Subject: Powered suits for a fruit growers' cooperative

We equip one cooperative's orchards and packing sheds. Its pickers and loaders are getting older, and arms, backs and knees give out first. We need a full-body powered exoskeleton, worn over overalls, five suits a year.

The wearer picks overhead, stoops, and lifts and carries crates of up to 20 kg, borne on both forearms. The suit must hold that load at arm's length, help his back and knees, and let him walk at working pace. Arms must rise 120° from hanging, elbows bend 100°, and hips and knees 95°. A loaded arm should swing through 90° in two seconds.

He is about 1.70 m tall: 365 mm from hip to knee, 400 mm from knee to ankle, 270 mm from shoulder to elbow, with thighs 168 mm across and size 26 cm work boots. For other workers the thigh must let out by at least 60 mm, the shank by 25 mm, and the back must shorten by 30 mm.

Ready to wear, with battery and boots, it may weigh 30 kg, and that weight must not hang on his shoulders. He must pass a 750 mm gap with a crate in his arms.

One charge must last an hour of steady lifting, at a mean of 170 W. The sheds charge 25.2 V lithium batteries, so please use that voltage. The battery must come out in the field without tools.

Expect rain, dust and mud. Both the wearer and a helper must be able to cut the drive power at once. With a flat battery he must still be able to move and climb out.

We aim at about €30,000 a suit. At five a year there is no money for tooling that only pays in volume.

## Design

**What 20 kg asks of each joint**

Each forearm carries 10 kg, taken at the middle of its cuff, 176 mm beyond the elbow. The elbow needs 98 N × 0.176 m = 17 N m. With the arm straight, the shoulder needs 98 N × 0.446 m = 44 N m. Elbow drive and links add about 6 N m, so I plan for 50 N m.

The hips are harder. Standing upright with straight arms, the load lies 420 mm ahead of them: 196 N × 0.42 m / 2 = 41 N m each. Stooped flat, it hangs 0.50 m ahead and asks 49 N m, before the suit's own weight. In a squat with the thighs level, each knee sees up to 98 N × 0.365 m = 36 N m from the load, and the suit's upper part can add roughly 28 N m.

**A frame that stands on the floor**

A soft suit with cables would be lighter, but its pull passes through the wearer's own skeleton. I choose rigid links outside the limbs, ending in stirrups under the boots, so the weight goes to the ground. Shoulders, elbows, hips and knees are driven. Ankles follow the foot.

On one leg, suit and crate press with (23.8 + 20) × 9.81 = 430 N. The 6 mm shank plate stands 67 mm outside the foot's middle. Across its ankle bush the section modulus is (48 − 12) × 6² / 6 = 216 mm³, so it sees about 133 MPa. 6061-T6 yields at about 240 MPa. Walking repeats the load at each step beside the bush's hole, so the plate's fatigue life must be worked out, and the plate thickened if it falls short. A 3 mm stirrup wall would be worse off: through the ankle's two screw holes, 430 N × 51.5 mm / 121 mm³ = 183 MPa, and 5052-H32 yields at about 190 MPa. So the wall is 5 mm thick, and sees 430 N × 52.5 mm / 336 mm³ = 67 MPa.

**A flat drive for a narrow gap**

The shoulder drives sit 250 mm from the middle, and 750 mm overall leaves 125 mm outside each. Motor and gearbox end to end would use most of that. An ultrasonic motor is flat and locks without power, but one of this size gives roughly 5 W. At 37 N m that is 0.14 rad/s, or 8° a second, far too slow.

I take a bought frameless brushless motor, 70 mm across the stator, and three spur stages that return to its axis. The drive is 116 mm across its housing and 78.5 mm from plate to cover, or 84.5 mm at the elbow. Strain-wave gears would be shorter, but eight of them weigh heavily on the price. Hobbed spur gears do the job.

The motor gives 0.85 N m continuously and 1.0 N m at its limit. At 49.8:1 and 88% efficiency that makes 37 and just under 44 N m. This falls short of the shoulder's 50 N m and of the hip's 41 to 49, so at both the first stage changes from 18:62 to 14:66 teeth on the same centres. At 68.2:1 it gives 51 and just under 60 N m. In the gearing, only a motor shaft and one wheel differ.

One crossed-roller ring, 30 × 55 × 10 mm, carries each driven joint. At the knee, one-legged standing tilts it with 430 N × 80 mm = 34 N m, against an estimated static capacity of 180 N m. A steel pin in an arc slot ends each driven range.

**Moving without power**

There is no brake. An unpowered joint turns with about 2 N m, an estimate still to be tested, so the wearer can climb out. To free a joint further, half a turn of a lever lifts the first wheel 2.2 mm off a dog 1.6 mm high. The price is that a stop leaves the joints limp, and the wearer must bear or set down the crate. So each driver must short its dead motor's windings for some seconds, to be worked out, and let loads sink slowly, but leave a stepping leg free, or he trips. The short must be pulsed: at 60°/s a plain one draws 682 rpm / 115 rpm per volt / 0.2 ohm = 30 A from a shoulder motor, which then brakes with 2.5 N m instead of its 1.0 N m limit.

**Room to swing, and length to spare**

Hinges let each leg swing 20° out, and 10° in once the other leg has swung out. Shoulder hinges let the arms reach round a crate, and rocking forks let them stand up to 30° out from the hips. A spring between the forks holds the empty arms out. A load brings them in.

Each leg link is a bar clamped under a plate, with a pin in a row of holes at 15 mm pitch. The thigh lets out by 75 mm and the shank by 30 mm. The shoulder beams drop by 20 or 40 mm on the uprights. The arm links are plain plates without a setting, which saves weight and parts but fits fewer arms.

**Pieces for five suits a year**

No piece that we make needs a mould or die of its own. Link plates are laser-cut 6061, with 7075 for the upper arm, and seats for pressed pins are reamed. Housings are milled. The bent 6 mm plates get inner radii of 17 mm or more. For 6061-T6 handbooks ask about 3.5 thicknesses, or 21 mm, so the yoke's front corners need a wider bend. The 5 mm stirrups get 7.5 mm, and a cobbler bevels the boots' soles to clear them. Gears are 16MnCr5, hobbed and case-hardened. Covers, grips and pack case are printed in PA12. The thigh cuff is rolled 5052 sheet with a webbing flap for girth; shin and forearm cuffs are ABS bent hot. Bearings, seals, buckles, boots, sensors and battery are bought.

**Looms and two ways to stop**

Each drive holds its own driver, so motor phases stay inside the metal housing. Four looms from the back pack carry only the supply, a CAN pair and a few signals, and cross the joints in open loops. Force sensors lie behind the thighs and under forearms and heels. The wearer leads by moving a joint, and sets the share of help by voice.

Two relays in series feed the motors. Two latching stop buttons, one on the pack and one near the left hand, open both. Only the start button latches the chain again.

**Building and servicing**

The driven joints' stop pins are pressed into bare links on the bench. Pressed later, a few kilonewtons at 43.5 mm from the axis would go through the bearing ring. Each motor is built and run as a unit, then closed into its gearbox. Trunk frame, limbs, pack, looms, covers and webbing follow. Drive covers lift off past the plugs, and four thumb screws open the battery hatch.

**Against the brief**

- 20 kg at arm's length: met at the elbows (17 of 37 N m) with the crate's weight over the middle of the cuffs, not yet shown at shoulders and hips. The shoulders have hardly any margin (50 of 51 N m), and 20 mm further out is too much to hold for long. How long the closed motors stay cool enough is to be tested. At the hips the load asks 41 N m and the suit's arms about 6, which makes 47. The common first stage would hold only 37, so the hips take the shoulders': 51 N m, but 255°/s at most, not 349. Both margins rest on estimated weights and gear losses, so the torque must be measured, and the first stage geared lower if it falls short. How long the last gear pair lasts there, loaded at every step, is still to be worked out.
- Help for back and knees: partly met. In a flat stoop the hips' 51 N m covers the load's 49 but hardly the suit's own weight, which the wearer's back still bears. In a full squat, load and suit can exceed the knees' 44 N m peak, and his legs bear the rest. The hips' first stage would help the knees too, but slow his walk. Is that help enough?
- Ranges: met, with 140° at the shoulder, 120° at the elbow, 110° at hip and knee, against 120°, 100° and 95°.
- 90° in two seconds: met by calculation. Half-second ramps to 60°/s add about 5 N m, but only up to 65° from hanging, where load and arm ask 50 × sin 65° = 45. So the most is 50 of nearly 60. Faster swings at full reach are torque-limited.
- Walking pace: to be tested. Unloaded, the knee reaches 2,900 rpm × 6 / 49.8 = 349°/s, and the hip 255°/s. In each step one hip holds the crate alone, and its peak of just under 60 N m allows 196 N only 0.3 m ahead, so the crate must be carried close. The belt already lies 0.13 m ahead, so with a crate more than 0.34 m deep his own hip must help. How deep are the crates?
- Wearer's sizes and settings: met, at 75, 30 and 40 mm where 60, 25 and 30 are needed.
- 30 kg: met on paper. The design mass is 23.8 kg, or 24.7 kg with boots, but it may come out nearer 27 kg. To be weighed.
- Weight off the shoulders: not shown even standing on both feet with the drives on. If the M8 thread of each ankle's shoulder screw takes the tilt alone, it sees 215 N × 63 mm / 26.5 mm³ = 511 MPa, and even cold-worked A2-70 yields at 450. Missed in walking: one leg doubles that, and a stouter ankle pivot must be worked out. At 27 kg the 5 mm wall sees 461 N × 52.5 mm / 336 mm³ = 72 MPa, where 3 mm would see 196 MPa and yield. Walking must then be tested, for the swing hinges are free, so his own hip keeps the frame level in each step, against 196 N × 0.227 m = 44 N m from the crate alone. If that is too much, the hinges need springs.
- 750 mm gap: met with a crate and the arms straight ahead, at 661 mm over the cover screws. Empty arms spring wider and must be held in; lowered like that, a forearm cuff can touch the pelvis yoke.
- One hour at 170 W: met by calculation. 25.2 V × 7 Ah = 176 Wh would leave 4%, which ageing would use up. So the battery has a third row of cells and 10.5 Ah: 265 Wh when new, and 212 Wh at 80% health.
- 25.2 V, and battery change without tools: met, with seven cells in series and a 68 mm battery behind a 72 mm opening. They charge to 29.4 V: do the sheds' chargers give that?
- Rain, dust and mud: to be tested. Lip seals, O-rings, gaskets and sealed plugs are in place. The 10.3² × 0.2 = 21 W of heat in each closed housing must be tested too.
- Stops for wearer and helper: met, with the limp joints noted above.
- Moving with a flat battery: to be tested. No switch reads the release levers, so the wearer must look at their pointers. At start the controller checks that each joint follows its motor, and otherwise keeps the drives off. In use it stops a motor that has lost its joint, or turning the lever back would drop a racing wheel on to its dog.
- €30,000: not costed. The shared drive, spur gears, cut plates and printed covers serve it.

The model that follows still lacks the stouter ankle pivots, the yoke's wider bends and the slow sinking. We can't release it for wear until all three are in, the shank plate's fatigue life is shown, and the controller makes its lever check.

design.py (build123d, millimetres) builds the pieces and their assembly, and ends with product, the parts list, where each made piece names the folder of its shop programs. Part 1 of 4:

FILE: design.py
"""Power assist suit for farm work: eight geared disc drives on plate links, worn over overalls.

The wearer looks along +x, and his right side is -y. A limb's place is (x, z) and "out", its distance from the middle.
"""
import math
from collections import defaultdict
from functools import cache

from build123d import *


# ---------------------------------------------------------------- skeleton
SIDES = ("right", "left")
THIGH, SHANK, UPPER_ARM, FOREARM = 365, 400, 270, 250
ANKLE_HEIGHT = 116
HIP, SHOULDER = (-12, 807), (-38, 1308)
HIP_OUT, SHOULDER_OUT = 218, 250  # faces on which the drives sit
HIP_BEND = {"right": 26, "left": 21}
SHOULDER_BEND, ELBOW_BEND = 23, 54
HIP_TURN, SHOULDER_TURN = 143, 117  # where the covers' tabs point
RANGE = {"hip": (-20, 110), "knee": (0, 110), "ankle": (-35, 45), "shoulder": (-30, 140), "elbow": (0, 120)}
SWING, SWING_IN, ABDUCTION = {"hip": 20, "shoulder": 45}, 10, 30

# ---------------------------------------------------------------- fits
LEAD = 0.4  # lead-in of seats and shaft ends
PLAY, HEX_PLAY, TIGHT = 0.04, 0.08, 0.03
CLEAR = {2.5: 2.7, 3: 3.4, 4: 4.5, 5: 5.5, 6: 6.6}
RIVET_HOLE, DOWEL_HOLE, TIE_HOLE = 4.1, 4.1, 5.2

# ---------------------------------------------------------------- drive: z runs outward from the link plate
PLATE, LINK_GAP = 6, 1
FLANGE_Z, FLANGE_TOP = -PLATE - LINK_GAP, -0.5
DRIVE_R, CAVITY_R = 58, 56
PILOT_D, PILOT_Z, FLANGE_D, SEAL_D, SEAL_W = 72, -5, 60, 68, 4
SEAL_LEAD = (0.6, 1.4)  # the flange's 23 degree lead-in for the seal's lip
HUB_D, HUB_HEX, COLLAR_D = 30, 24, 33.5
BEARING_D, BEARING_W = 55, 10  # crossed roller CRBH3010
CIRCLIP_GROOVE, CIRCLIP_T, CIRCLIP_LUG = 58, 2, 6.8  # DIN 472 55 x 2
BEARING_Z, FLOOR_Z, FLOOR_T, BASE_Z, BASE_TOP = 4, 19, 1.5, 51.5, 56
STAGE3_Z, STAGE2_Z, STAGE1_Z = 19.5, 32.5, 38.5
STAGE1 = {"common": (0.7, 18, 62), "shoulder": (0.7, 14, 66)}  # module, pinion, wheel
STAGE2, STAGE3 = (0.8, 14, 56), (1, 13, 47)
SHIFT, BACKLASH = 0.3, 0.06
JOURNAL_D, BUSH_D, BUSH_SEAT, BUSH_L, WHEEL_HEX = 6, 8, 3.5, 4, 9
DOG_D, DOG_H, CLUTCH_W, CLUTCH_LIFT, CLUTCH_TRAVEL = 9.4, 1.6, 3.2, 2.2, 2.4
JAWS, JAW_GAP, JAW, JAW_ROOM = 5, (5.3, 4.2), (5, 3), 13.6  # radius and width of the shaft's gaps and of the wheel's jaws
SPRING_D, SPRING_WIRE, SPRING_FREE = 11.6, 0.8, 17  # presses with 8 N
SPRING_FOOT = STAGE1_Z + CLUTCH_W
SPRING_SEAT = (8.2, 14, 0.5)  # the thrust washer on which the spring turns
SPRING_FITTED = BASE_Z - SPRING_SEAT[2] - SPRING_FOOT
CAM_D, ECCENTRIC_D, ECCENTRIC, CAM_FROM, CAM_GUIDE, CAM_SEAL, CAM_KEEP = 8, 5.4, 1.2, 35.5, 52.3, 56, 60.5
CAM_Z = STAGE1_Z + CLUTCH_LIFT - ECCENTRIC - ECCENTRIC_D / 2
LUG_W, LUG_END, LUG_Z, LEDGE_END = 22, 69.5, (14, 46), 72.5
DETENT_AT, DETENT_BALL, DIMPLE, DIMPLE_PILOT, DETENT_SCREW = 65, 4, 4, 1.5, 5
DETENT_SPRING_D, DETENT_WIRE, DETENT_FREE, DETENT_FITTED = 3.9, 0.6, 16, 11.5  # presses with 16 N
LEVER_FROM, LEVER_SEAT, LEVER_FLAT, LEVER = 73, 6, 1, (8, 32, 12)
POINTER, LEVER_HEEL, RELEASED = 25, 3, 180
GRIP, GRIP_SCREW = (30, 39, 18), 12.5
BOLT_R, BOLT_Z, FLANGE_SCREW_R, STOP_R, STOP_PIN, DOWEL = 52, BASE_Z + 3, 25, 43.5, 6, 4
PIN_SEAT, DOWEL_SEAT = round(STOP_PIN - TIGHT, 2), round(DOWEL - TIGHT, 2)
SOCKET_TURN, SOCKET_R, SOCKET_Z, SOCKET_WALL, SOCKET_NOTCH = 80, 57, 43, 3, 19
SOCKET_D, SOCKET_HOLE, SOCKET_TAIL, SOCKET_TIP, SOCKET_FLATS = 12, 12.2, -9, 11, 15  # M12 hybrid, IEC 61076-2-113
PLUG_FROM, PLUG_EXIT, PLUG_TURN = 3.5, (26, 0, 23), {"hip": 210, "knee": 210, "shoulder": 330, "elbow": 210}
BAY_TURN, DRIVER_Z, DRIVER_R, BOARD = 150, 32.8, 55, 1.6  # the driver lies in the half of the gear room that has no layshafts
GUARD_X, GUARD_R, GUARD_L, GUARD_WALL = 1.4, 10, 106, 1.2
MAGNET_D, MAGNET_Z, HUB_BORE, HUB_FLOOR, DISH_D, DISH_Z = 6, 26.8, 24, 7, 38, 23

# ---------------------------------------------------------------- brushless outer-rotor motor, in the drive's heights
CAP_PILOT, CAP_PILOT_Z, LAND_D, LAND_Z, SPIGOT_Z, WELL_D, WELL_Z = 79, 57, 52, 59.5, 62, 37, 58
STATOR_D, STATOR_BORE, STACK_TOP, WINDING, END_TURNS = 70, 42, LAND_Z + 6, (53, 68), 2  # frameless kit 7006
AIR_GAP, MAGNET_H, RING_BORE, RING_D = 0.4, 7, 74.4, 77
ROTOR_FOOT, ROTOR_SEAT, DISC_Z, RING_TOP, ROTOR_TOP = BASE_Z + 5, 64, 68.5, 69.7, 70.5
SHAFT_D, SHAFT_TIP, ROTOR_HEX, HEX_FROM, HEX_TO, NUT_Z = 8, 3.98, 7, ROTOR_FOOT - 0.3, ROTOR_SEAT - 0.3, ROTOR_SEAT + 1.6
CEILING_Z, CAP_TOP, CAP_SKIN = 71, 76.5, 1.5
CAP_D, CAP_EAR, CAP_FLANGE, CAP_SCREW = 82, 10, 3.5, 46.5
LEAD_R, LEAD_TURN, LEAD_SLOT = 30, 52, (7, 7)  # the slots for the leads: their half angle and width

# ---------------------------------------------------------------- covers
COVER_WALL, SKIRT_Z = 2, 26
COVER_TOP = CAP_TOP + COVER_WALL
COVER = {"leg": (66, 84, 69), "shoulder": (61, 94, 68.8), "elbow": (60.5, 0, 0)}  # radius, tab's width and reach

# ---------------------------------------------------------------- links and cuffs
ROOT_R, ARM_W, LEG_W = 32, 54, 58
BAR_L, BAR_W, BAR_T, INDEX_PITCH = 282, 38, 8, 15
BAR_POCKET = (54, 136, 22, 4)  # from, to, width and depth, in the inner face
CLAMP = {"thigh": (190, 45), "shank": (235, 33)}  # middle from the upper joint, pitch of the screws
CLAMP_ROW, CLAMP_END, CLAMP_ROUND, CLAMP_T, CLAMP_GAP, CUFF_SCREW = 23.5, 10, 7, 15, 0.2, (30, 7)
THIGH_CUFF_L, THIGH_CUFF_T, THIGH_RIVET = 150, 2.5, (36, 16)
THIGH_BACK, THIGH_R = 92, 48
THIGH_D, THIGH_LIP, THIGH_FLAP_W = 168, (124, 60, 35, 42), 75  # the cuff's inner lip: its corner, radius, angle and length
SHIN_CUFF_L, SHIN_CUFF_T, SHIN_WIDE, SHIN_LEAN, SHIN_RAISE = 186, 5, 137, 6, 10  # 120 between the pads
SHIN_STRAPS, SHIN_RIVETS = {"Narrow shin strap": (-24, 15), "Wide shin strap": (26, 38)}, (-85, -52, 85)  # a strap's place and width
ARM_CUFF_L, ARM_CUFF_T, ARM_WIDE = 136, 4, 88
ARM_CUFF_AT, ARM_CUFF_SCREW = 176, (46, 12)
ARM_NUT_D, WRIST_STRAP_Z, WRIST_STRAP_W = 7, 60, 15
WRIST_PAD = (54, 58, 25)  # leaves 35 mm over the cuff's pad, so that a wrist of 45 to 60 squeezes it
WEBBING, PAD, THIN_PAD, HIP_PAD, BACK_PAD = 1.5, 8, 6, 20, 25
BUCKLES, BUCKLE_T, BUCKLE_BAR, STRAP_TAIL = {25: 42, 38: 50, 50: 60}, 7, 6, 22  # a buckle's length by its webbing's width
STRAP_END, DOUBLER_W, RIVET_WASHER = 18, 24, (4.3, 12, 1)  # webbing beyond a rivet; washer ISO 7093
CUFF_SENSOR, SENSOR_POTTING = (120, 15, 0.4), (10, 8, 3)
POD_AT, POD_D, POD_H, POD_WALL = (139, -ARM_CUFF_SCREW[1], 28), 30, 40, 2  # the wrist's stop button, from the cuff's seat
POD_ARM, POD_FOOT = (22, 12), 4

# ---------------------------------------------------------------- foot: from the ankle forward
HEEL, TOE, FOOT_WIDE = -45, 223, 100
TREAD, STIRRUP_T, STIRRUP_BEND = 5, 5, 7.5  # the bend's inner radius
SOLE_Z, TOE_TREAD = TREAD + STIRRUP_T, (127, 88, 42)  # the tread under the ball of the foot: from, length, half width
STIRRUP_SIDE, STIRRUP_INNER = [(-26, 0), (125, 0), (125, 42), (42, 130), (-26, 130)], 93
SOLE_SCREWS, HEEL_SENSOR, STIRRUP_TIE = (35, 100), -10, (-19, 70)
HEEL_LEAD_Z, HEEL_NECK, HEEL_NECK_L = 22, 6, 8
ANKLE_R, ANKLE_T, ANKLE_SCREWS = 24, 8, [(-11, -11), (11, -11)]
ANKLE_STOP_R, ANKLE_PIN = 31, 8
ANKLE_PIN_SEAT = round(ANKLE_PIN - TIGHT, 2)

# ---------------------------------------------------------------- swing hinges: z is the axis, x runs along the leaf
PIVOT, PIVOT_BUSH, PIVOT_FLANGE, PIVOT_BUSH_L = 10, 12, 1, 7.8
FORK_L, FORK_FROM, FORK_TO, FORK_BACK = 108, -28, 12, 22
KNUCKLE_L, KNUCKLE_R, KNUCKLE_TO = 78, 9, 30
FORK_SCREWS = [(x, z) for x in (-20, 0) for z in (-30, 30)]
LEAF_FROM, LEAF_SCREWS = 15, [(23, z) for z in (-28, 0, 28)]
HIP_HINGE = (6, 104)  # from the hip axis
SHOULDER_HINGE_OUT, SHOULDER_HINGE_UP = 176, 25
SHOULDER_FORK_FROM, SHOULDER_FORK_T, ABDUCTION_AT, ABDUCTION_STOP = -38, 27.5, -26, 26
SHOULDER_FORK_Y = KNUCKLE_R + 1 - SHOULDER_FORK_T / 2
ANCHOR_AT, ANCHOR_D, ANCHOR_GROOVE = (-13, 47), 10, 19  # posts on the forks' backs for the balance spring
BALANCE_D, BALANCE_WIRE, BALANCE_COILS, BALANCE_FREE = 22, 3, 56, 207
BALANCE_FITTED = 2 * (SHOULDER_HINGE_OUT + ANCHOR_AT[0]) - ANCHOR_D

# ---------------------------------------------------------------- trunk
SPINE_X, UPRIGHT, UPRIGHT_WALL, UPRIGHT_Y, UPRIGHT_Z = -135, (30, 20), 2, 50, (910, 1380)
YOKE_Z, YOKE_H, YOKE_FRONT, YOKE_END = 940, 84, 58, 50
YOKE_OUT = HIP_OUT + KNUCKLE_R - FORK_BACK
BEAM_Z, BEAM_H, BEAM_T = SHOULDER[1] + SHOULDER_HINGE_UP, 80, 4
SWING_X = SPINE_X - UPRIGHT[0] / 2 + SHOULDER_FORK_Y
YOKE_BOLTS, PACK_BOLTS, BEAM_BOLTS = (926, 968), (1005, 1120), (BEAM_Z - 30, BEAM_Z + 30)
BEAM_DROPS = (0, 20, 40)  # settings of the back's length
UPRIGHT_HOLES = [z - UPRIGHT_Z[0] for z in (*YOKE_BOLTS, *PACK_BOLTS, *[bolt - drop for bolt in BEAM_BOLTS for drop in BEAM_DROPS])]
SLEEVE_D, SLEEVE_WALL, SLEEVE_HOLE, SLEEVE_L = 9, 1, 9.2, UPRIGHT[0] - UPRIGHT_WALL
BACK_PLATE, BACK_PLATE_Z = (150, 240, 2), 1108
BELT_X, STRAP_OUT, STRAP_RIVET_Z = 118, 92, 1315
STRAP_RIVETS, CHEST_BUCKLE_Z, CHEST_TAIL = (-12.5, 12.5), 1030, 70

# ---------------------------------------------------------------- pack: x to the wearer's right, y up, z backward
PACK, PACK_DEEP, PACK_WALL, PACK_FEET, PACK_Z = 260, 76, 3, 4, 1035
POST_Z, LID_SCREW, LID_SCREW_X, LID_T, LID_SEAL, LID_BOSS = 10, 124.5, 42, 1.5, 1.5, 9
CONTROLLER, POWER, VOICE = (70, 44), (76, 170), (40, 30)
CONTROLLER_AT, POWER_AT, VOICE_AT = (36, 50), (-68, 0), (100, 50)
BATTERY, BATTERY_AT, BATTERY_Z, BATTERY_PAD = (132, 68, 58), (44, -22), 5, (100, 40, 20)
HATCH_OPENING, HATCH, HATCH_AT, HATCH_SCREW = (160, 72), (174, 98), (32, -22), (55, 43)
PORT_AT, PORT_TURN, PACK_BOLT_Z = (96, 42), {"arm": 45, "leg": -20}, -1
STOP_AT, SWITCH_AT, CHARGE_AT, MICROPHONE_AT, STOP_HOLE = (-30, 30), (25, 30), (-62, 42), (62, 48), 16.2  # 16 mm panel button
START_AT, SOUNDER_AT = (-98, 30), (75, 30)

ABOVE = (Align.CENTER, Align.CENTER, Align.MIN)
BELOW = (Align.CENTER, Align.CENTER, Align.MAX)
FLIP = Rot(180, 0, 0)
ACROSS = Plane.YZ.location  # z along a link, x across it, y outward
BAY, SOCKET_PLACE = Rot(0, 0, BAY_TURN), Rot(0, 0, SOCKET_TURN) * Pos(SOCKET_R, 0, SOCKET_Z) * ACROSS


# ================================================================ geometry that follows from the sizes
def polar(r, angle, about=(0, 0)):
    return (about[0] + r * math.cos(math.radians(angle)), about[1] + r * math.sin(math.radians(angle)))


def centres(stage):
    return stage[0] * (stage[1] + stage[2]) / 2


def tip(module, teeth, shift=0.0):
    return module * (teeth + 2 + 2 * shift)


def corners(size, inset):
    return [(x * (size[0] / 2 - inset), y * (size[1] / 2 - inset)) for x, y in ((1, 1), (-1, -1), (1, -1), (-1, 1))]


def shank_lean(side):
    """The shank's angle from upright that sets the foot on the floor."""
    return math.degrees(math.acos((HIP[1] - THIGH * math.cos(math.radians(HIP_BEND[side])) - ANKLE_HEIGHT) / SHANK))


A1, A2, A3 = centres(STAGE1["common"]), centres(STAGE2), centres(STAGE3)
FIRST_SHAFT = (A1, 0)
SECOND_SHAFT = polar(A3, -math.degrees(math.acos((A1**2 + A3**2 - A2**2) / (2 * A1 * A3))))
AXIS = [(0, 0)]
BOLTS = [polar(BOLT_R, a) for a in (30, 150, 210, 330)]
BASE_DOWELS = [polar(BOLT_R, a) for a in (52, 260)]
FLANGE_SCREWS = [polar(FLANGE_SCREW_R, a) for a in range(0, 360, 60)]
HUB_SCREWS = [polar(7, a) for a in (0, 120, 240)]
FLANGE_DOWELS = [polar(FLANGE_SCREW_R, a) for a in (90, 270)]
STATOR_SCREWS = [polar(23.5, a) for a in (60, 180, 300)]  # these two from the driver's bay
DRIVER_SCREWS = [polar(37, a) for a in (-82, -28, 28, 82)]
CAP_SCREWS = [polar(CAP_SCREW, a) for a in range(45, 360, 90)]
COVER_SCREWS = [polar(28, a) for a in (-90, 62, 118)]
CUFF_SCREWS = corners((2 * CUFF_SCREW[0], 2 * CUFF_SCREW[1]), 0)


# ================================================================ features
def level(z):
    return Plane.XY.offset(z)


def holes(spots, d, start, end, lead=0.0, plane=Plane.XY):
    """Holes along the plane's z from start to end, with a lead-in at start."""
    way = FLIP if end > start else Pos()
    with Locations(*[plane.location * Pos(*spot, start) * way for spot in spots]):
        Cylinder(d / 2, abs(end - start), align=BELOW, mode=Mode.SUBTRACT)
        if lead:
            Cone(d / 2, d / 2 + lead, lead, align=BELOW, mode=Mode.SUBTRACT)


def blind_threads(spots, d, pitch, start, end, plane=Plane.XY):
    """Tapped from start to end, and drilled three pitches further."""
    holes(spots, d, start, end, plane=plane)
    holes(spots, d - pitch, start, end + math.copysign(3 * pitch, end - start), plane=plane)


def posts(spots, d, z0, z1):
    with Locations(*[(*spot, z0) for spot in spots]):
        Cylinder(d / 2, z1 - z0, align=ABOVE)


def block(xs, ys, zs, mode=Mode.ADD, turn=0):
    with Locations(Rot(0, 0, turn) * Pos(xs[0], ys[0], zs[0])):
        Box(xs[1] - xs[0], ys[1] - ys[0], zs[1] - zs[0], align=Align.MIN, mode=mode)


def span(width):
    return (-width / 2, width / 2)


def strip(x0, x1, width, radius=0.0, turn=0, mode=Mode.ADD):
    """In a sketch: a rectangle along x."""
    with Locations(Rot(0, 0, turn) * Pos((x0 + x1) / 2, 0)):
        if radius:
            RectangleRounded(x1 - x0, width, radius, mode=mode)
        else:
            Rectangle(x1 - x0, width, mode=mode)


def arc_slot(radius, first, last, width, mode=Mode.SUBTRACT):
    SlotArc(Edge.make_three_point_arc(*[polar(radius, a) for a in (first, (first + last) / 2, last)]), width, mode=mode)


def near(shapes, radius, about=(0, 0)):
    return [s for s in shapes if abs(math.dist((s.X, s.Y), about) - radius) < 0.01]


def outline(points, plane=Plane.XY, radius=0.0):
    with BuildSketch(plane, mode=Mode.PRIVATE) as sketch:
        Polygon(*points, align=None)
        if radius:
            fillet(sketch.vertices(), radius)
    return sketch.sketch


def trim(points, plane, radius=0.0):
    """Keeps what lies inside the outline, seen along the plane's normal."""
    extrude(outline(points, plane, radius), 400, both=True, mode=Mode.INTERSECT)


def turned(profile):
    revolve(outline(profile, Plane.XZ), Axis.Z)


def stepped(z0, *steps, bore=0.0, lead=LEAD):
    """Half section (r, z) of a round piece: from z0 upward, steps of (diameter, top), with chamfered ends."""
    points, z = [], z0
    for d, top in steps:
        points += [(d / 2, z), (d / 2, top)]
        z = top
    (first, _), (last, _) = points[0], points[-1]
    if lead:
        points = [(first - lead, z0), (first, z0 + lead), *points[1:-1], (last, z - lead), (last - lead, z)]
    return [(bore / 2, z0), *points, (bore / 2, z)]


def flared(profile, lead=0.3):
    """The same half section with a lead-in at each end of its bore."""
    (r, low), *outside, (_, high) = profile
    return [(r, low + lead), (r + lead, low), *outside, (r + lead, high), (r, high - lead)]


def round_piece(profile):
    with BuildPart() as piece:
        turned(profile)
    return piece.part


def ring(bore, outside, z0, z1):
    return round_piece(stepped(z0, (outside, z1), bore=bore, lead=0))


def hexagon(flats, z0, z1, mode=Mode.SUBTRACT):
    with BuildSketch(level(z0), mode=Mode.PRIVATE) as sketch:
        RegularPolygon(flats / 2, 6, major_radius=False)
    extrude(sketch.sketch, z1 - z0, mode=mode)


def hexagon_flats(flats, z0, z1):
    with BuildSketch(level(z0), mode=Mode.PRIVATE) as sketch:
        Circle(flats)
        RegularPolygon(flats / 2, 6, major_radius=False, mode=Mode.SUBTRACT)
    extrude(sketch.sketch, z1 - z0, mode=Mode.SUBTRACT)


def gear_teeth(module, teeth, shift, z0, z1):
    """Cuts the gaps of a 20 degree spur gear; a tooth points along +x."""
    pressure = math.radians(20)
    pitch = module * teeth / 2
    base, root, top = pitch * math.cos(pressure), pitch + module * (shift - 1.25), pitch + module * (shift + 1.05)
    thick = module * (math.pi / 2 + 2 * shift * math.tan(pressure)) - BACKLASH

    def flank(r, hand):
        roll = math.acos(min(base / r, 1))
        tooth = thick / (2 * pitch) + math.tan(pressure) - pressure - math.tan(roll) + roll
        return polar(r, hand * (180 / teeth - math.degrees(tooth)))

    foot = max(base, root)
    with BuildSketch(mode=Mode.PRIVATE) as gap:
        with BuildLine():
            for hand in (1, -1):
                ThreePointArc(flank(foot, hand), flank(0.6 * foot + 0.4 * top, hand), flank(top, hand))
                if foot > root:
                    Line(flank(root, hand), flank(foot, hand))
            Line(flank(root, 1), flank(root, -1))
            Polyline(flank(top, 1), (top + module, 0), flank(top, -1))
        make_face()
    with BuildSketch(level(z0), mode=Mode.PRIVATE) as gaps:
        with PolarLocations(0, teeth, 180 / teeth):
            add(gap.sketch)
    extrude(gaps.sketch, z1 - z0, dir=(0, 0, 1), mode=Mode.SUBTRACT)


def beside(path, shift):
    """A path of (x, y) ends and (x, y, radius) corners, moved to its left."""
    ways = [(Vector(*b[:2]) - Vector(*a[:2])).normalized() for a, b in zip(path, path[1:])]
    moved = []
    for point, u, v in zip(path, [ways[0], *ways], [*ways, ways[-1]]):
        at = Vector(*point[:2]) + Vector(0, 0, 1).cross(u + v) * (shift / (1 + u.dot(v)))
        moved.append((at.X, at.Y, *[r - shift * math.copysign(1, u.cross(v).Z) for r in point[2:]]))
    return moved


def arcs(path):
    """Start, middle and end of the arc at each corner of a path, its centre, and its angle (left is positive)."""
    found = []
    for a, (x, y, r), b in zip(path, path[1:-1], path[2:]):
        at = Vector(x, y)
        u, v = (at - Vector(*a[:2])).normalized(), (Vector(*b[:2]) - at).normalized()
        angle = math.atan2(u.cross(v).Z, u.dot(v))
        inward, reach = (v - u).normalized(), r * math.tan(abs(angle) / 2)
        centre = at + inward * (r / math.cos(angle / 2))
        found.append((at - u * reach, centre - inward * r, at + v * reach, centre, angle))
    return found


def band(path, thickness, width):
    """Sheet or webbing that follows a path in the xy plane, and is as wide along z."""
    sides = [beside(path, thickness / 2), beside(path, -thickness / 2)]
    with BuildSketch(mode=Mode.PRIVATE) as section:
        with BuildLine():
            for side in sides:
                at = side[0]
                for start, middle, end, _, _ in arcs(side):
                    Line(at, start)
                    ThreePointArc(start, middle, end)
                    at = end
                Line(at, side[-1])
            Line(sides[0][0], sides[1][0])
            Line(sides[0][-1], sides[1][-1])
        make_face()
    extrude(section.sketch.moved(Pos(0, 0, -width / 2)), width, dir=(0, 0, 1))


def plain_band(path, thickness, width):
    with BuildPart() as piece:
        band(path, thickness, width)
    return piece.part


def pierce(points, along, d):
    """Holes through a sheet that passes through these points."""
    with Locations(*[Plane(origin=p, z_dir=along).location for p in points]):
        Cylinder(d / 2, 2 * PLATE, mode=Mode.SUBTRACT)


def mirrored(part, plane=Plane.XZ):
    with BuildPart() as piece:
        add(part)
        mirror(about=plane, mode=Mode.REPLACE)
    return piece.part


# ================================================================ gearbox
@cache
def make_right_housing():
    with BuildPart() as piece:
        posts(AXIS, 2 * DRIVE_R, 0, BASE_Z)
        for end, top in ((LUG_END, LUG_Z[1]), (LEDGE_END, CAM_Z - LEVER[2] / 2)):  # the cam's lug, and the ledge that stops its lever
            with BuildSketch(level(LUG_Z[0])) as plan:
                Circle(DRIVE_R)
                strip(0, end, LUG_W, 1)
                fillet(near(plan.vertices(), DRIVE_R), 4.5)
            extrude(amount=top - LUG_Z[0])
        turned([(0, 0), (0, PILOT_Z), (PILOT_D / 2 - LEAD, PILOT_Z), (PILOT_D / 2, PILOT_Z + LEAD), (PILOT_D / 2, 0)])
        with BuildSketch(level(FLOOR_Z)) as room:  # the gear room, with a flat wall for the socket
            Circle(CAVITY_R)
            with Locations(*BOLTS, *BASE_DOWELS):
                Circle(5, mode=Mode.SUBTRACT)
            with Locations((CAM_GUIDE + 12, 0)):
                Circle(12, mode=Mode.SUBTRACT)
            strip(SOCKET_R - SOCKET_WALL, DRIVE_R, DRIVE_R, turn=SOCKET_TURN, mode=Mode.SUBTRACT)
            fillet(near(room.vertices(), CAVITY_R), 4.2)
        extrude(amount=BASE_Z, mode=Mode.SUBTRACT)
        block((SOCKET_R, DRIVE_R + 1), span(DRIVE_R), (0, BASE_Z), Mode.SUBTRACT, SOCKET_TURN)
        with BuildSketch():  # lightening pockets
            for middle, half in ((0, 13), (90, 43), (180, 13), (270, 43)):
                width = 18.5 if middle == 90 else 19.5
                arc_slot(PILOT_D / 2 + 0.45 + width / 2, middle - half, middle + half, width, Mode.ADD)
        extrude(amount=FLOOR_Z - FLOOR_T, mode=Mode.SUBTRACT)
        with BuildSketch(level(FLOOR_Z)):
            arc_slot(27.5, 32, 272, 13, Mode.ADD)
        extrude(amount=-2, mode=Mode.SUBTRACT)
        holes(AXIS, SEAL_D, PILOT_Z, PILOT_Z + SEAL_W, LEAD)
        holes(AXIS, FLANGE_D + 3, PILOT_Z, 0)
        holes(AXIS, BEARING_D, 0, BEARING_Z + BEARING_W, LEAD)
        holes(AXIS, CIRCLIP_GROOVE, BEARING_Z - CIRCLIP_T - 0.1, BEARING_Z)
        holes(AXIS, 38, 0, FLOOR_Z)
        holes(AXIS, BEARING_D - 9, 0, BEARING_Z + BEARING_W + 0.3)
        holes([FIRST_SHAFT, SECOND_SHAFT], BUSH_D, FLOOR_Z, FLOOR_Z - BUSH_SEAT, LEAD)
        holes(BOLTS, CLEAR[4], BASE_Z, 0)
        holes(BASE_DOWELS, DOWEL_SEAT, BASE_Z, BASE_Z - 9, LEAD)
        holes(AXIS, SOCKET_HOLE, 0, -SOCKET_WALL, plane=Plane(SOCKET_PLACE))
        holes([(CAM_KEEP, 0)], 3, LUG_Z[1], CAM_Z)
        holes([(DETENT_AT, 0)], DETENT_SCREW, LUG_Z[0], LUG_Z[0] + DETENT_SCREW + 2)
        holes([(DETENT_AT, 0)], DETENT_BALL + 0.2, LUG_Z[0], CAM_Z)
        holes([(0, CAM_Z)], CAM_D, LUG_END, CAM_GUIDE - 1, LEAD, Plane.YZ)
    return piece.part


def make_left_housing():
    return mirrored(make_right_housing())


HUB_END, OUTPUT_TEETH = FLANGE_Z + 0.2, (STAGE3_Z + 0.5, STAGE2_Z - 0.5)
OUTPUT_WHEEL_PROFILE = stepped(HUB_END, (HUB_D, BEARING_Z + BEARING_W), (COLLAR_D, OUTPUT_TEETH[0]), (tip(STAGE3[0], STAGE3[2], -SHIFT), OUTPUT_TEETH[1]))


def make_output_wheel():
    with BuildPart() as piece:
        turned(OUTPUT_WHEEL_PROFILE)
        gear_teeth(STAGE3[0], STAGE3[2], -SHIFT, *OUTPUT_TEETH)
        hexagon_flats(HUB_HEX - HEX_PLAY, HUB_END, BEARING_Z + 0.3)
        blind_threads(HUB_SCREWS, 5, 0.8, HUB_END, HUB_END + 7.5)
        holes(AXIS, HUB_BORE, OUTPUT_TEETH[1], HUB_FLOOR)
        holes(AXIS, DISH_D, OUTPUT_TEETH[1], DISH_Z)
    return piece.part


def make_magnet_holder():
    """Keeps the encoder's magnet away from the steel of the hollow hub."""
    with BuildPart() as piece:
        turned(stepped(HUB_FLOOR, (10, DISH_Z - 5), (HUB_BORE - 0.2, DISH_Z), (10, MAGNET_Z + 2.8)))
        holes(AXIS, MAGNET_D + 0.2, OUTPUT_TEETH[1], MAGNET_Z)
    return piece.part


FLANGE_PROFILE = stepped(FLANGE_Z, (FLANGE_D, FLANGE_TOP), (COLLAR_D, BEARING_Z), bore=HUB_HEX - 0.5)
FLANGE_PROFILE[3:4] = [(FLANGE_D / 2, FLANGE_TOP - SEAL_LEAD[1]), (FLANGE_D / 2 - SEAL_LEAD[0], FLANGE_TOP)]


def make_output_flange():
    with BuildPart() as piece:
        turned(FLANGE_PROFILE)
        hexagon(HUB_HEX, FLANGE_Z, BEARING_Z)
        holes(FLANGE_SCREWS, 5, FLANGE_Z, 0)
        holes(FLANGE_DOWELS, DOWEL_SEAT, FLANGE_Z, 0, LEAD)
    return piece.part


JOURNAL, SHAFT_ENDS = JOURNAL_D - PLAY, (FLOOR_Z - BUSH_SEAT + 0.3, BASE_Z + BUSH_SEAT - 0.2)
UPPER_BUSH_Z = BASE_Z + BUSH_SEAT - BUSH_L
SECOND_SHAFT_PROFILE = stepped(SHAFT_ENDS[0], (JOURNAL, STAGE3_Z), (tip(*STAGE3[:2], SHIFT), STAGE2_Z), (10.2, STAGE1_Z - 0.5),
                               (7.6, UPPER_BUSH_Z - 0.3), (JOURNAL, SHAFT_ENDS[1]))
FIRST_SHAFT_PROFILE = stepped(SHAFT_ENDS[0], (JOURNAL, STAGE3_Z), (7, STAGE2_Z), (tip(*STAGE2[:2], SHIFT), STAGE1_Z),
                              (DOG_D, STAGE1_Z + DOG_H), (JOURNAL, SHAFT_ENDS[1]))
SECOND_WHEEL_PROFILE = stepped(STAGE2_Z, (tip(STAGE2[0], STAGE2[2], -SHIFT), STAGE1_Z - 0.5), bore=WHEEL_HEX - 0.2)
WEB_HOLES, WEB_HOLE = [polar(13, a) for a in range(30, 360, 60)], 10


def make_second_shaft():
    with BuildPart() as piece:
        turned(SECOND_SHAFT_PROFILE)
        gear_teeth(*STAGE3[:2], SHIFT, STAGE3_Z, STAGE2_Z)
        hexagon_flats(WHEEL_HEX - HEX_PLAY, STAGE2_Z, STAGE1_Z)
    return piece.part


def make_second_wheel():
    with BuildPart() as piece:
        turned(SECOND_WHEEL_PROFILE)
        gear_teeth(STAGE2[0], STAGE2[2], -SHIFT, STAGE2_Z, STAGE1_Z)
        hexagon(WHEEL_HEX, STAGE2_Z, STAGE1_Z)
        holes(WEB_HOLES, WEB_HOLE, STAGE2_Z, STAGE1_Z)
    return piece.part


def make_first_shaft():
    """Pinion of the second stage, with the clutch's five-jaw dog on top."""
    with BuildPart() as piece:
        turned(FIRST_SHAFT_PROFILE)
        gear_teeth(*STAGE2[:2], SHIFT, STAGE2_Z, STAGE1_Z)
        holes([polar(JAW_GAP[0], 360 * k / JAWS) for k in range(JAWS)], JAW_GAP[1], STAGE1_Z, STAGE1_Z + DOG_H)
    return piece.part


def clutch_wheel_profile(kind):
    module, _, teeth = STAGE1[kind]
    return stepped(STAGE1_Z, (tip(module, teeth, -SHIFT), STAGE1_Z + CLUTCH_W), (9.4, UPPER_BUSH_Z - CLUTCH_TRAVEL), bore=JOURNAL_D, lead=0.3)


def clutch_wheel(kind):
    """Its hub is longer than the cam's reach from the shaft, so it slides without cocking. Its jaws have 12 degrees to drop in."""
    module, _, teeth = STAGE1[kind]
    with BuildPart() as piece:
        turned(clutch_wheel_profile(kind))
        gear_teeth(module, teeth, -SHIFT, STAGE1_Z, STAGE1_Z + CLUTCH_W)
        with BuildSketch(level(STAGE1_Z)) as room:
            Circle(JAW_ROOM / 2)
            for k in range(JAWS):
                SlotCenterPoint(polar(JAW_ROOM, 360 * k / JAWS), polar(JAW[0], 360 * k / JAWS), JAW[1], mode=Mode.SUBTRACT)
            fillet(near(room.vertices(), JAW_ROOM / 2), 1.1)
        extrude(amount=DOG_H + 0.1, mode=Mode.SUBTRACT)
    return piece.part


def make_clutch_wheel():
    return clutch_wheel("common")


def make_shoulder_clutch_wheel():
    return clutch_wheel("shoulder")


def make_layshaft_bush():
    return round_piece(stepped(0, (BUSH_D + TIGHT, BUSH_L), bore=JOURNAL_D, lead=0.3))


def make_clutch_spring():
    return ring(SPRING_D - 2 * SPRING_WIRE, SPRING_D, 0, SPRING_FITTED)


def make_detent_spring():
    return ring(DETENT_SPRING_D - 2 * DETENT_WIRE, DETENT_SPRING_D, 0, DETENT_FITTED)


CAM_ROD, CAM_END, ECCENTRIC_TO = CAM_D - PLAY, LEVER_FROM + LEVER[0], CAM_GUIDE - 0.3
CAM_PROFILE = stepped(CAM_FROM, (CAM_ROD, CAM_SEAL - 0.7), (CAM_D - 1.6, CAM_SEAL + 0.7), (CAM_ROD, CAM_KEEP - 1.6), (CAM_D - 1.8, CAM_KEEP + 1.6),
                      (CAM_ROD, LEVER_FROM), (LEVER_SEAT - PLAY, CAM_END))
BALL_SEATED = (CAM_ROD - DIMPLE) / 2 + DETENT_BALL / math.sqrt(2)  # the ball's middle from the cam's axis


def make_release_cam():
    """Half a turn of its eccentric lifts the clutch wheel off the dog; a ball drops into a dimple at each end."""
    with BuildPart() as piece:
        turned(CAM_PROFILE)
        with BuildSketch(level(CAM_FROM)):
            Circle(CAM_D)
            with Locations((-ECCENTRIC, 0)):
                Circle(ECCENTRIC_D / 2, mode=Mode.SUBTRACT)
        extrude(amount=ECCENTRIC_TO - CAM_FROM, mode=Mode.SUBTRACT)
        block((LEVER_FLAT, CAM_D), span(CAM_D), (LEVER_FROM + 1, CAM_END), Mode.SUBTRACT)
        for face in span(CAM_ROD):
            holes([(0, DETENT_AT)], DIMPLE_PILOT, face, 0, (DIMPLE - DIMPLE_PILOT) / 2, Plane.YZ)
    return piece.part


GRIP_SCREWS = [(-GRIP_SCREW, 0), (GRIP_SCREW, 0)]


def make_release_lever():
    """One end is a pointer. The heel under it lands on the housing's ledge, on one side in gear and on the other released."""
    thick, (tail, neck), (low, high) = LEVER[0], span(LEVER[1]), span(LEVER[2])
    with BuildPart() as piece:
        extrude(outline([(tail, low), (neck, low), (POINTER, 0), (neck, high), (tail, high)], Plane.YZ.offset(-LEVER_HEEL), 2), thick + LEVER_HEEL)
        block((-LEVER_HEEL, 0), (tail, high), span(2 * LEVER[2]), Mode.SUBTRACT)
        holes(AXIS, LEVER_SEAT, 0, thick, LEAD, Plane.YZ)
        holes(GRIP_SCREWS, 4, -LEVER_HEEL, thick, plane=Plane.YZ)
        holes([(thick / 2, 0)], 3, high, 0)
    return piece.part


def make_release_grip():
    with BuildPart() as piece:
        block((0, GRIP[0]), span(GRIP[1]), span(GRIP[2]))
        fillet(piece.edges().filter_by(Axis.X) + piece.edges().group_by(Axis.X)[-1], 3)
        block((0, LEVER[0]), (-LEVER[1] / 2 - 0.3, GRIP[1]), span(LEVER[2] + 0.6), Mode.SUBTRACT)
        holes(GRIP_SCREWS, CLEAR[4], 0, GRIP[0], plane=Plane.YZ)
    return piece.part


DRIVER_OUTLINE = [(-2.6, 3.9), (1, 9), (1, 40.5), (8, 40.5), (10, 39), *[polar(DRIVER_R, a) for a in (45, 37, 28, 19, 11)], (49, 8), (46, 4)]
DRIVER_OUTLINE = [(x, -y) for x, y in DRIVER_OUTLINE] + DRIVER_OUTLINE[::-1]
PHASE_PADS, PHASE_HOLE, INLET_PEG, PEG_HOLE = [(26 - 7 * k, 24) for k in range(3)], 1.55, (36.2, 0), 3


def make_driver_board():
    """Its tongue holds the joint's angle sensor over the output wheel's magnet."""
    with BuildPart() as piece:
        extrude(outline(DRIVER_OUTLINE), BOARD)
        holes(DRIVER_SCREWS, CLEAR[2.5], 0, BOARD)
        holes(PHASE_PADS, PHASE_HOLE, 0, BOARD)
        holes([INLET_PEG], PEG_HOLE, 0, BOARD)
    return piece.part


def make_driver_carrier():
    """Holds the driver under the motor base. Its wall keeps the leads from the gears, and the grease from the board."""
    low = DRIVER_Z + BOARD
    with BuildPart() as piece:
        with BuildSketch(level(BASE_Z)):
            for spot in DRIVER_SCREWS[1:3]:
                SlotCenterPoint(Vector(*spot) / 2, spot, 4)
        extrude(amount=-2)
        with BuildSketch(level(low)):
            strip(GUARD_X, GUARD_X + GUARD_WALL, GUARD_L)
            Circle(GUARD_R + GUARD_WALL)
            strip(-DRIVE_R, GUARD_X, GUARD_L, mode=Mode.SUBTRACT)
        extrude(amount=BASE_Z - low)
        posts(DRIVER_SCREWS, 6, low, BASE_Z)
        holes(AXIS, 2 * GUARD_R, low, BASE_Z)
        holes(DRIVER_SCREWS, 2.9, low, BASE_Z)
    return piece.part


def make_socket():
    """Fitted from behind the wall, which its flange seals with an O-ring. z = 0 is the wall's outside."""
    with BuildPart() as piece:
        turned(stepped(SOCKET_TAIL, (11, -SOCKET_WALL), (SOCKET_D, SOCKET_TIP)))
        hexagon(SOCKET_FLATS, -SOCKET_WALL - 3, -SOCKET_WALL, Mode.ADD)
        holes(AXIS, 8.6, SOCKET_TIP, PLUG_FROM)
    return piece.part


def make_plug():
    reach, _, height = PLUG_EXIT
    with BuildPart() as piece:
        turned(stepped(PLUG_FROM, (15, 14), (13, height + 6.5), lead=1))
        with Locations(Pos(0, 0, height) * ACROSS):
            Cone(5.5, 4.5, reach, align=ABOVE)
        holes(AXIS, SOCKET_D, PLUG_FROM, SOCKET_TIP)
    return piece.part


# ================================================================ motor
BASE_PROFILE = stepped(BASE_Z, (2 * DRIVE_R, BASE_TOP), (CAP_PILOT - PLAY, CAP_PILOT_Z), (LAND_D, LAND_Z), (STATOR_BORE - PLAY, SPIGOT_Z))


@cache
def make_right_motor_base():
    """Carries the stator above and the driver below, and shuts the gear room."""
    with BuildPart() as piece:
        turned(BASE_PROFILE)
        holes(AXIS, 16, BASE_Z, ROTOR_FOOT, LEAD)  # bearing 688
        holes(AXIS, 13, BASE_Z, SPIGOT_Z)
        holes(AXIS, WELL_D, SPIGOT_Z, WELL_Z)
        holes([FIRST_SHAFT, SECOND_SHAFT], BUSH_D, BASE_Z, BASE_Z + BUSH_SEAT, LEAD)
        holes(BASE_DOWELS, DOWEL_HOLE, BASE_Z, BASE_TOP, LEAD)
        holes(BOLTS, CLEAR[4], BASE_Z, BASE_TOP)
        holes(BOLTS, 8, BASE_TOP, BOLT_Z)
        holes(CAP_SCREWS, 3, BASE_Z, BASE_TOP)
        holes(STATOR_SCREWS + DRIVER_SCREWS, 2.5, BASE_Z, LAND_Z, plane=Plane(BAY))
        with BuildSketch(level(BASE_Z)):  # lightening pockets
            arc_slot(22.5, 48, 258, 23, Mode.ADD)
        extrude(amount=BUSH_SEAT, mode=Mode.SUBTRACT)
        with BuildSketch(level(BASE_Z)):
            for first, last in ((-15, 15), (66, 122), (165, 195), (274, 302)):
                arc_slot(47.5, first, last, 13, Mode.ADD)
        extrude(amount=3, mode=Mode.SUBTRACT)
        with BuildSketch(level(BASE_Z)):
            for middle in (BAY_TURN - LEAD_TURN, BAY_TURN + LEAD_TURN):
                arc_slot(LEAD_R, middle - LEAD_SLOT[0], middle + LEAD_SLOT[0], LEAD_SLOT[1], Mode.ADD)
        extrude(amount=LAND_Z - BASE_Z, mode=Mode.SUBTRACT)
    return piece.part


def make_left_motor_base():
    return mirrored(make_right_motor_base())


def make_stator():
    with BuildPart() as piece:
        turned(stepped(LAND_Z, (STATOR_D, STACK_TOP), bore=STATOR_BORE, lead=0))
        turned(stepped(LAND_Z - END_TURNS, (WINDING[1], STACK_TOP + END_TURNS), bore=WINDING[0], lead=1))
        holes(STATOR_SCREWS, CLEAR[2.5], LAND_Z, STACK_TOP)
    return piece.part


def make_magnet_ring():
    with BuildPart() as piece:
        turned(stepped(LAND_Z, (RING_D, RING_TOP), bore=STATOR_D + 2 * AIR_GAP, lead=0))
        holes(AXIS, RING_BORE, RING_TOP, LAND_Z + MAGNET_H)
    return piece.part


ROTOR_PROFILE = [*stepped(ROTOR_FOOT, (10.6, WELL_Z + 3), (19, DISC_Z), (RING_BORE - PLAY, RING_TOP), (RING_D, ROTOR_TOP), bore=ROTOR_HEX - 0.2, lead=0.2)[:-1],
                 (7.8, ROTOR_TOP), (7.8, ROTOR_SEAT), (ROTOR_HEX / 2 - 0.1, ROTOR_SEAT)]
ROTOR_HOLES, ROTOR_HOLE = [polar(23.5, a) for a in range(0, 360, 60)], 18


def make_rotor():
    """Carries the magnet ring. The nut clamps its hub, and the base bearing's inner ring under it, on to the shaft's collar."""
    with BuildPart() as piece:
        turned(ROTOR_PROFILE)
        hexagon(ROTOR_HEX, ROTOR_FOOT, ROTOR_SEAT)
        holes(ROTOR_HOLES, ROTOR_HOLE, DISC_Z, ROTOR_TOP)
    return piece.part


PINION_TOP = STAGE1_Z + CLUTCH_W + CLUTCH_TRAVEL + 0.4


def motor_shaft_profile(kind):
    profile = stepped(STAGE1_Z, (tip(*STAGE1[kind][:2], SHIFT), PINION_TOP), (7.6, BASE_Z - 1.5), (10, BASE_Z), (SHAFT_D, HEX_TO),
                      (4.7, NUT_Z - 0.2), (6, CEILING_Z), (SHAFT_TIP, CEILING_Z + 4))
    start = profile.index((3, CEILING_Z))  # the thread's lead-in
    return [*profile[:start], (3, CEILING_Z - 0.5), (2.5, CEILING_Z), *profile[start + 1:]]


def motor_shaft(kind):
    with BuildPart() as piece:
        turned(motor_shaft_profile(kind))
        gear_teeth(*STAGE1[kind][:2], SHIFT, STAGE1_Z, PINION_TOP)  # the hob runs out in the neck above
        hexagon_flats(ROTOR_HEX - HEX_PLAY, HEX_FROM, HEX_TO)
    return piece.part


def make_motor_shaft():
    return motor_shaft("common")


def make_shoulder_motor_shaft():
    return motor_shaft("shoulder")


CAP_TURN = -90


def make_motor_cap():
    bosses = [(-y, x) for x, y in COVER_SCREWS]
    with BuildPart() as piece:
        with BuildSketch(level(BASE_TOP)) as flange:
            Circle(CAP_D / 2 + 0.5)
            for spot in CAP_SCREWS[:2]:
                SlotCenterPoint((0, 0), spot, CAP_EAR)
            fillet(near(flange.vertices(), CAP_D / 2 + 0.5), 4.2)
        extrude(amount=CAP_FLANGE)
        posts(AXIS, CAP_D, BASE_TOP, CAP_TOP)
        holes(AXIS, CAP_PILOT, BASE_TOP, CEILING_Z, 0.3)
        holes(AXIS, 9, CEILING_Z, CEILING_Z + 4.4, LEAD)  # bearing 684, free to float
        with BuildSketch(level(CEILING_Z)):  # lightening pocket
            Circle(CAP_PILOT / 2 - 0.3)
            Circle(8, mode=Mode.SUBTRACT)
            with Locations(*bosses):
                Circle(4.2, mode=Mode.SUBTRACT)
        extrude(amount=CAP_TOP - CAP_SKIN - CEILING_Z, mode=Mode.SUBTRACT)
        holes(CAP_SCREWS, CLEAR[3], BASE_TOP, CAP_TOP)
        holes(bosses, 4, CAP_TOP, CEILING_Z)
    return piece.part


# ================================================================ covers
def cover_plan(kind, inset, z):
    radius, width, reach = COVER[kind]
    with BuildSketch(level(z), mode=Mode.PRIVATE) as plan:
        Circle(radius - inset)
        strip(0, reach - inset, width - 2 * inset, 9 - inset)
        fillet(near(plan.vertices(), radius - inset), 20 + inset)
    return plan.sketch


@cache
def cover(kind):
    radius = COVER[kind][0]
    with BuildPart() as piece:
        if kind == "elbow":
            knee, flat, boss = BASE_TOP + 12, CAP_D / 2 + 3, 22
            turned([(0, SKIRT_Z), (radius, SKIRT_Z), (radius, knee), (flat, COVER_TOP), (boss + 1, COVER_TOP), (boss, COVER_TOP + 6), (0, COVER_TOP + 6)])
            rims = piece.edges().filter_by(GeomType.CIRCLE).group_by(Axis.Z)
            fillet(rims[1] + rims[-1], 2)
            revolve(outline([(0, SKIRT_Z), (DRIVE_R + 0.4, SKIRT_Z), (DRIVE_R + 0.4, knee - 1.5), (flat - 1, CAP_TOP), (boss - 2, CAP_TOP),
                             (boss - 2, CAP_TOP + 6), (0, CAP_TOP + 6)], Plane.XZ), Axis.Z, mode=Mode.SUBTRACT)
        else:
            extrude(cover_plan(kind, 0, SKIRT_Z), COVER_TOP - SKIRT_Z)
            fillet(piece.edges().group_by(Axis.Z)[-1], 3)
            extrude(cover_plan(kind, COVER_WALL, SKIRT_Z + COVER_WALL), CAP_TOP - SKIRT_Z - COVER_WALL, mode=Mode.SUBTRACT)
            holes(AXIS, 2 * DRIVE_R + 0.8, SKIRT_Z, BASE_Z)
        block((0, LEVER_FROM), span(LUG_W + 8), (SKIRT_Z, LUG_Z[1] + 0.6), Mode.SUBTRACT)  # over the cam's lug
        with BuildSketch(Plane(SOCKET_PLACE).offset(-SOCKET_WALL)):  # lifts off past the loom's plug
            SlotCenterPoint((0, SKIRT_Z - SOCKET_Z), (0, 0), SOCKET_NOTCH)
        extrude(amount=20, mode=Mode.SUBTRACT)
        holes(COVER_SCREWS, CLEAR[4], CAP_TOP, COVER_TOP)
    return piece.part


def make_right_leg_cover():
    return cover("leg")


def make_left_leg_cover():
    return mirrored(cover("leg"))


def make_right_shoulder_cover():
    return cover("shoulder")


def make_left_shoulder_cover():
    return mirrored(cover("shoulder"))


def make_right_elbow_cover():
    return cover("elbow")


def make_left_elbow_cover():
    return mirrored(cover("elbow"))


# ================================================================ links; flat plates are turned over for the left side
def drive_seat(turn, first, last, plane=Plane.XY):
    """Pilot hole and threads for a drive, and the slot in which the next link's stop pin runs from first to last."""
    holes(AXIS, PILOT_D + 0.3, -PLATE, PLATE, plane=plane)
    holes(BOLTS, 4, -PLATE, PLATE, plane=Plane(plane.location * Rot(0, 0, turn)))
    with BuildSketch(plane, mode=Mode.PRIVATE) as slot:
        arc_slot(STOP_R, first, last, STOP_PIN + 0.6, Mode.ADD)
    extrude(slot.sketch, PLATE, both=True, mode=Mode.SUBTRACT)


def flange_seat(z0, z1, plane=Plane.XY):
    """Holes by which a link sits on an output flange, and its stop pin's."""
    holes(FLANGE_SCREWS + HUB_SCREWS, CLEAR[5], z0, z1, plane=plane)
    holes(FLANGE_DOWELS, DOWEL_HOLE, z0, z1, plane=plane)
    holes([(STOP_R, 0)], PIN_SEAT, z0, z1, plane=plane)


def clamp_screws(link, middle=0):
    return [(middle + k * CLAMP[link][1], y) for k in (-1, 0, 1) for y in (-CLAMP_ROW, CLAMP_ROW)]


def clamp_length(link):
    return 2 * (CLAMP[link][1] + CLAMP_END)


HIP_EAR, TIE_POST = (65, 165), 15
TIES = {"hip": [polar(*HIP_EAR)], "thigh": [(119, 23)], "shank": [(168, -23), (310, -21)], "shoulder": [(-62, -10)],
        "upper arm": [(105, 21), (155, 21)], "forearm": [(68, -20)]}  # holes for cable ties

def make_hip_plate():
    with BuildPart() as piece:
        with BuildSketch() as plan:
            Circle(DRIVE_R)
            with Locations((HIP_HINGE[0], 0)):
                strip(0, HIP_HINGE[1] - LEAF_FROM, KNUCKLE_L, 3, 90)
            fillet([v for v in near(plan.vertices(), DRIVE_R) if v.Y > 1], 15)
            SlotCenterPoint(Vector(*TIES["hip"][0]) * 0.8, TIES["hip"][0], 14)
        extrude(amount=PLATE / 2, both=True)
        holes(TIES["hip"], TIE_HOLE, -PLATE, PLATE)
        drive_seat(HIP_TURN, *[a - 90 for a in RANGE["hip"]])
        holes([(HIP_HINGE[0] + z, HIP_HINGE[1] - x) for x, z in LEAF_SCREWS], CLEAR[6], -PLATE, PLATE)
    return piece.part


def make_leg_bar():
    """The bright half of a thigh or shank; its row of holes sets the link's length."""
    with BuildPart() as piece:
        with BuildSketch() as plan:
            Circle(ROOT_R)
            strip(0, BAR_L, BAR_W, 4)
            fillet(near(plan.vertices(), ROOT_R), 25)
        extrude(amount=-BAR_T)
        flange_seat(-BAR_T, 0)
        holes(FLANGE_SCREWS + HUB_SCREWS, 10.5, -BAR_T, -PLATE)
        with BuildSketch(level(-BAR_T)):
            strip(*BAR_POCKET[:3], 6.5)
        extrude(amount=BAR_POCKET[3], mode=Mode.SUBTRACT)
        holes([(CLAMP["thigh"][0] + k * INDEX_PITCH, 0) for k in range(-3, 6)], STOP_PIN + 0.1, 0, -BAR_T)
    return piece.part


def link_clamp(link):
    with BuildPart() as piece:
        with BuildSketch(level(-CLAMP_T)):
            RectangleRounded(clamp_length(link), LEG_W, CLAMP_ROUND)
        extrude(amount=CLAMP_T - CLAMP_GAP)
        block(span(BAR_L), span(BAR_W + 0.2), (-BAR_T, 0), Mode.SUBTRACT)
        with BuildSketch(level(-CLAMP_T)):  # lightening windows
            with GridLocations(CUFF_SCREW[0], 0, 2, 1):
                RectangleRounded(16, 28, 6.2)
        extrude(amount=CLAMP_T, mode=Mode.SUBTRACT)
        holes(clamp_screws(link) + CUFF_SCREWS, 5, -CLAMP_T, 0)
        holes(AXIS, PIN_SEAT, -BAR_T, -CLAMP_T, LEAD)
    return piece.part


def make_thigh_clamp():
    return link_clamp("thigh")


def make_shank_clamp():
    return link_clamp("shank")


def make_thigh_plate():
    """From the knee upward."""
    middle = THIGH - CLAMP["thigh"][0]
    with BuildPart() as piece:
        with BuildSketch() as plan:
            Circle(DRIVE_R)
            strip(0, middle + clamp_length("thigh") / 2, LEG_W, CLAMP_ROUND)
            fillet(near(plan.vertices(), DRIVE_R), 30)
        extrude(amount=PLATE / 2, both=True)
        drive_seat(0, 180 - RANGE["knee"][1], 180)
        holes(clamp_screws("thigh", middle), CLEAR[5], -PLATE, PLATE)
        holes(TIES["thigh"], TIE_HOLE, -PLATE, PLATE)
    return piece.part


def make_shank_plate():
    """Measured from the knee."""
    middle, top = CLAMP["shank"][0], 147
    edge = [(top, LEG_W / 2), (middle + clamp_length("shank") / 2, LEG_W / 2), (SHANK, ANKLE_R)]
    with BuildPart() as piece:
        with BuildSketch() as plan:
            with BuildLine():
                Polyline(*edge[::-1], *[(x, -y) for x, y in edge])
                ThreePointArc((SHANK, -ANKLE_R), (SHANK + ANKLE_R, 0), (SHANK, ANKLE_R))
            make_face()
            fillet(plan.vertices().group_by(Axis.X)[0], CLAMP_ROUND)
        extrude(amount=PLATE / 2, both=True)
        holes(clamp_screws("shank", middle), CLEAR[5], -PLATE, PLATE)
        holes([(SHANK, 0)], PIVOT_BUSH, -PLATE, PLATE)
        holes([(SHANK - ANKLE_STOP_R, 0)], ANKLE_PIN_SEAT, -PLATE, PLATE)
        holes(TIES["shank"], TIE_HOLE, -PLATE, PLATE)
    return piece.part


def make_upper_arm_link():
    """From the elbow upward."""
    with BuildPart() as piece:
        with BuildSketch() as plan:
            Circle(DRIVE_R)
            strip(0, UPPER_ARM, ARM_W)
            with Locations(Pos(UPPER_ARM, 0) * Rot(0, 0, 180)):
                Circle(ROOT_R)
            fillet(plan.edges().filter_by(GeomType.LINE).vertices(), 12)
        extrude(amount=PLATE / 2, both=True)
        drive_seat(0, 180, 180 + RANGE["elbow"][1])
        flange_seat(-PLATE, PLATE, Plane(Pos(UPPER_ARM, 0) * Rot(0, 0, 180)))
        holes(TIES["upper arm"], TIE_HOLE, -PLATE, PLATE)
    return piece.part


ARM_CUFF_SCREWS = corners((2 * ARM_CUFF_SCREW[0], 2 * ARM_CUFF_SCREW[1]), 0)


def make_forearm_link():
    with BuildPart() as piece:
        with BuildSketch() as plan:
            Circle(ROOT_R)
            strip(0, FOREARM, ARM_W, 4)
            fillet(near(plan.vertices(), ROOT_R), 12)
        extrude(amount=PLATE / 2, both=True)
        flange_seat(-PLATE, PLATE)
        holes([(ARM_CUFF_AT + x, y) for x, y in ARM_CUFF_SCREWS], CLEAR[5], -PLATE, PLATE)
        holes(TIES["forearm"], TIE_HOLE, -PLATE, PLATE)
    return piece.part


# ================================================================ cuffs and their straps: z along the limb, x forward or up, y outward
def trough(outer_end, depth, inner_end, wide, radius, thickness):
    """A U that lies against y = 0 and opens toward +x."""
    y = -thickness / 2
    return [(outer_end, y), (-depth, y, radius), (-depth, y - wide, radius), (inner_end, y - wide)]


def reeved(x, y, width, hand, tail=STRAP_TAIL):
    """Webbing that runs along y to a buckle at (x, y): up through the slot, and back in a tail that draws it tight."""
    slot, top, bend = y + hand * (BUCKLES[width] / 2 - BUCKLE_BAR), x + BUCKLE_T + WEBBING, 1.6 * WEBBING
    return [(x, slot, bend), (top, slot, bend), (top, slot + hand * tail)]


def shin_wing(first, last):
    """The shin cuff's outer front bend between two angles, counted from its outer wall."""
    half = abs(last - first) / 2
    ends = [polar(math.copysign(2, a - b), -a, polar(SHIN_R, 90 - a, SHIN_BEND)) for a, b in ((first, last), (last, first))]
    return [ends[0], (*polar(SHIN_R / math.cos(math.radians(half)), 90 - (first + last) / 2, SHIN_BEND), SHIN_R), ends[1]]


def thigh_lip(along):
    return polar(along, THIGH_LIP[2] - 90, (-THIGH_BACK, -THIGH_LIP[0]))


THIGH_CUFF = [(46, -THIGH_CUFF_T / 2), (-THIGH_BACK, -THIGH_CUFF_T / 2, THIGH_R), (*thigh_lip(0), THIGH_LIP[1]), thigh_lip(THIGH_LIP[3])]
THIGH_PAD = beside([(12, THIGH_CUFF[0][1]), *THIGH_CUFF[1:]], (THIGH_CUFF_T + PAD) / 2)
THIGH_MIDDLE, STRAP_WIDE = -THIGH_CUFF_T - PAD - THIGH_D / 2, PAD + THIGH_D
FLAP_RIVET, FLAP_Y, FLAP_NORMAL = THIGH_LIP[3] - 9, -THIGH_CUFF_T - STRAP_WIDE - 1.5 * WEBBING, polar(-1, THIGH_LIP[2])
FLAP_START = polar((THIGH_CUFF_T + WEBBING) / 2, THIGH_LIP[2] + 180, thigh_lip(FLAP_RIVET - STRAP_END))
THIGH_FLAP = [FLAP_START, (FLAP_START[0] + (FLAP_START[1] - FLAP_Y) * math.tan(math.radians(THIGH_LIP[2])), FLAP_Y, 60), (64, FLAP_Y)]
ARM_CUFF = trough(ARM_W / 2, 56, ARM_W / 2, ARM_WIDE, 34, ARM_CUFF_T)
ARM_PAD = beside(ARM_CUFF, (ARM_CUFF_T + PAD) / 2)
WRIST_OUTER, WRIST_INNER, WRIST_TAPE = PLATE + 1.5 * WEBBING, -ARM_WIDE - ARM_CUFF_T - WEBBING / 2, (1, 26)
WRIST_STRAP = [(WRIST_TAPE[0], WRIST_OUTER), (44, WRIST_OUTER, 16), (44, WRIST_INNER, 16), (-STRAP_END, WRIST_INNER)]
THIGH_STRAP = [(-STRAP_END, 0), (56, 0, 40), (102, 46, 20), *reeved(102, STRAP_WIDE / 2, 25, -1)]  # one of two halves
SHIN_FRONT, SHIN_BACK, SHIN_R, SHIN_WING, SHIN_RIVET_TURN, SHIN_STRAP_RIVET = 58, -74, 44, 70, 28, 0
SHIN_OUTER, SHIN_INNER = -SHIN_CUFF_T / 2, -SHIN_CUFF_T / 2 - SHIN_WIDE
SHIN_BEND = (SHIN_FRONT - SHIN_R, SHIN_OUTER - SHIN_R)
SHIN_CUFF = [*shin_wing(SHIN_WING, 0)[:2], (SHIN_BACK, SHIN_OUTER, SHIN_R), (SHIN_BACK, SHIN_INNER, SHIN_R), (SHIN_STRAP_RIVET + 9, SHIN_INNER)]
SHIN_PAD = beside([(SHIN_STRAP_RIVET + 13, SHIN_INNER), (SHIN_FRONT, SHIN_INNER, SHIN_R), (SHIN_FRONT, SHIN_OUTER, SHIN_R), *SHIN_CUFF[2:]], (SHIN_CUFF_T + THIN_PAD) / 2)
SHIN_SCREWS = [polar(y, SHIN_LEAN, polar(x, 90 + SHIN_LEAN, (0, SHIN_RAISE))) for x, y in CUFF_SCREWS]
SHIN_TAPE = beside(shin_wing(SHIN_WING, 12), -(SHIN_CUFF_T + WEBBING) / 2)
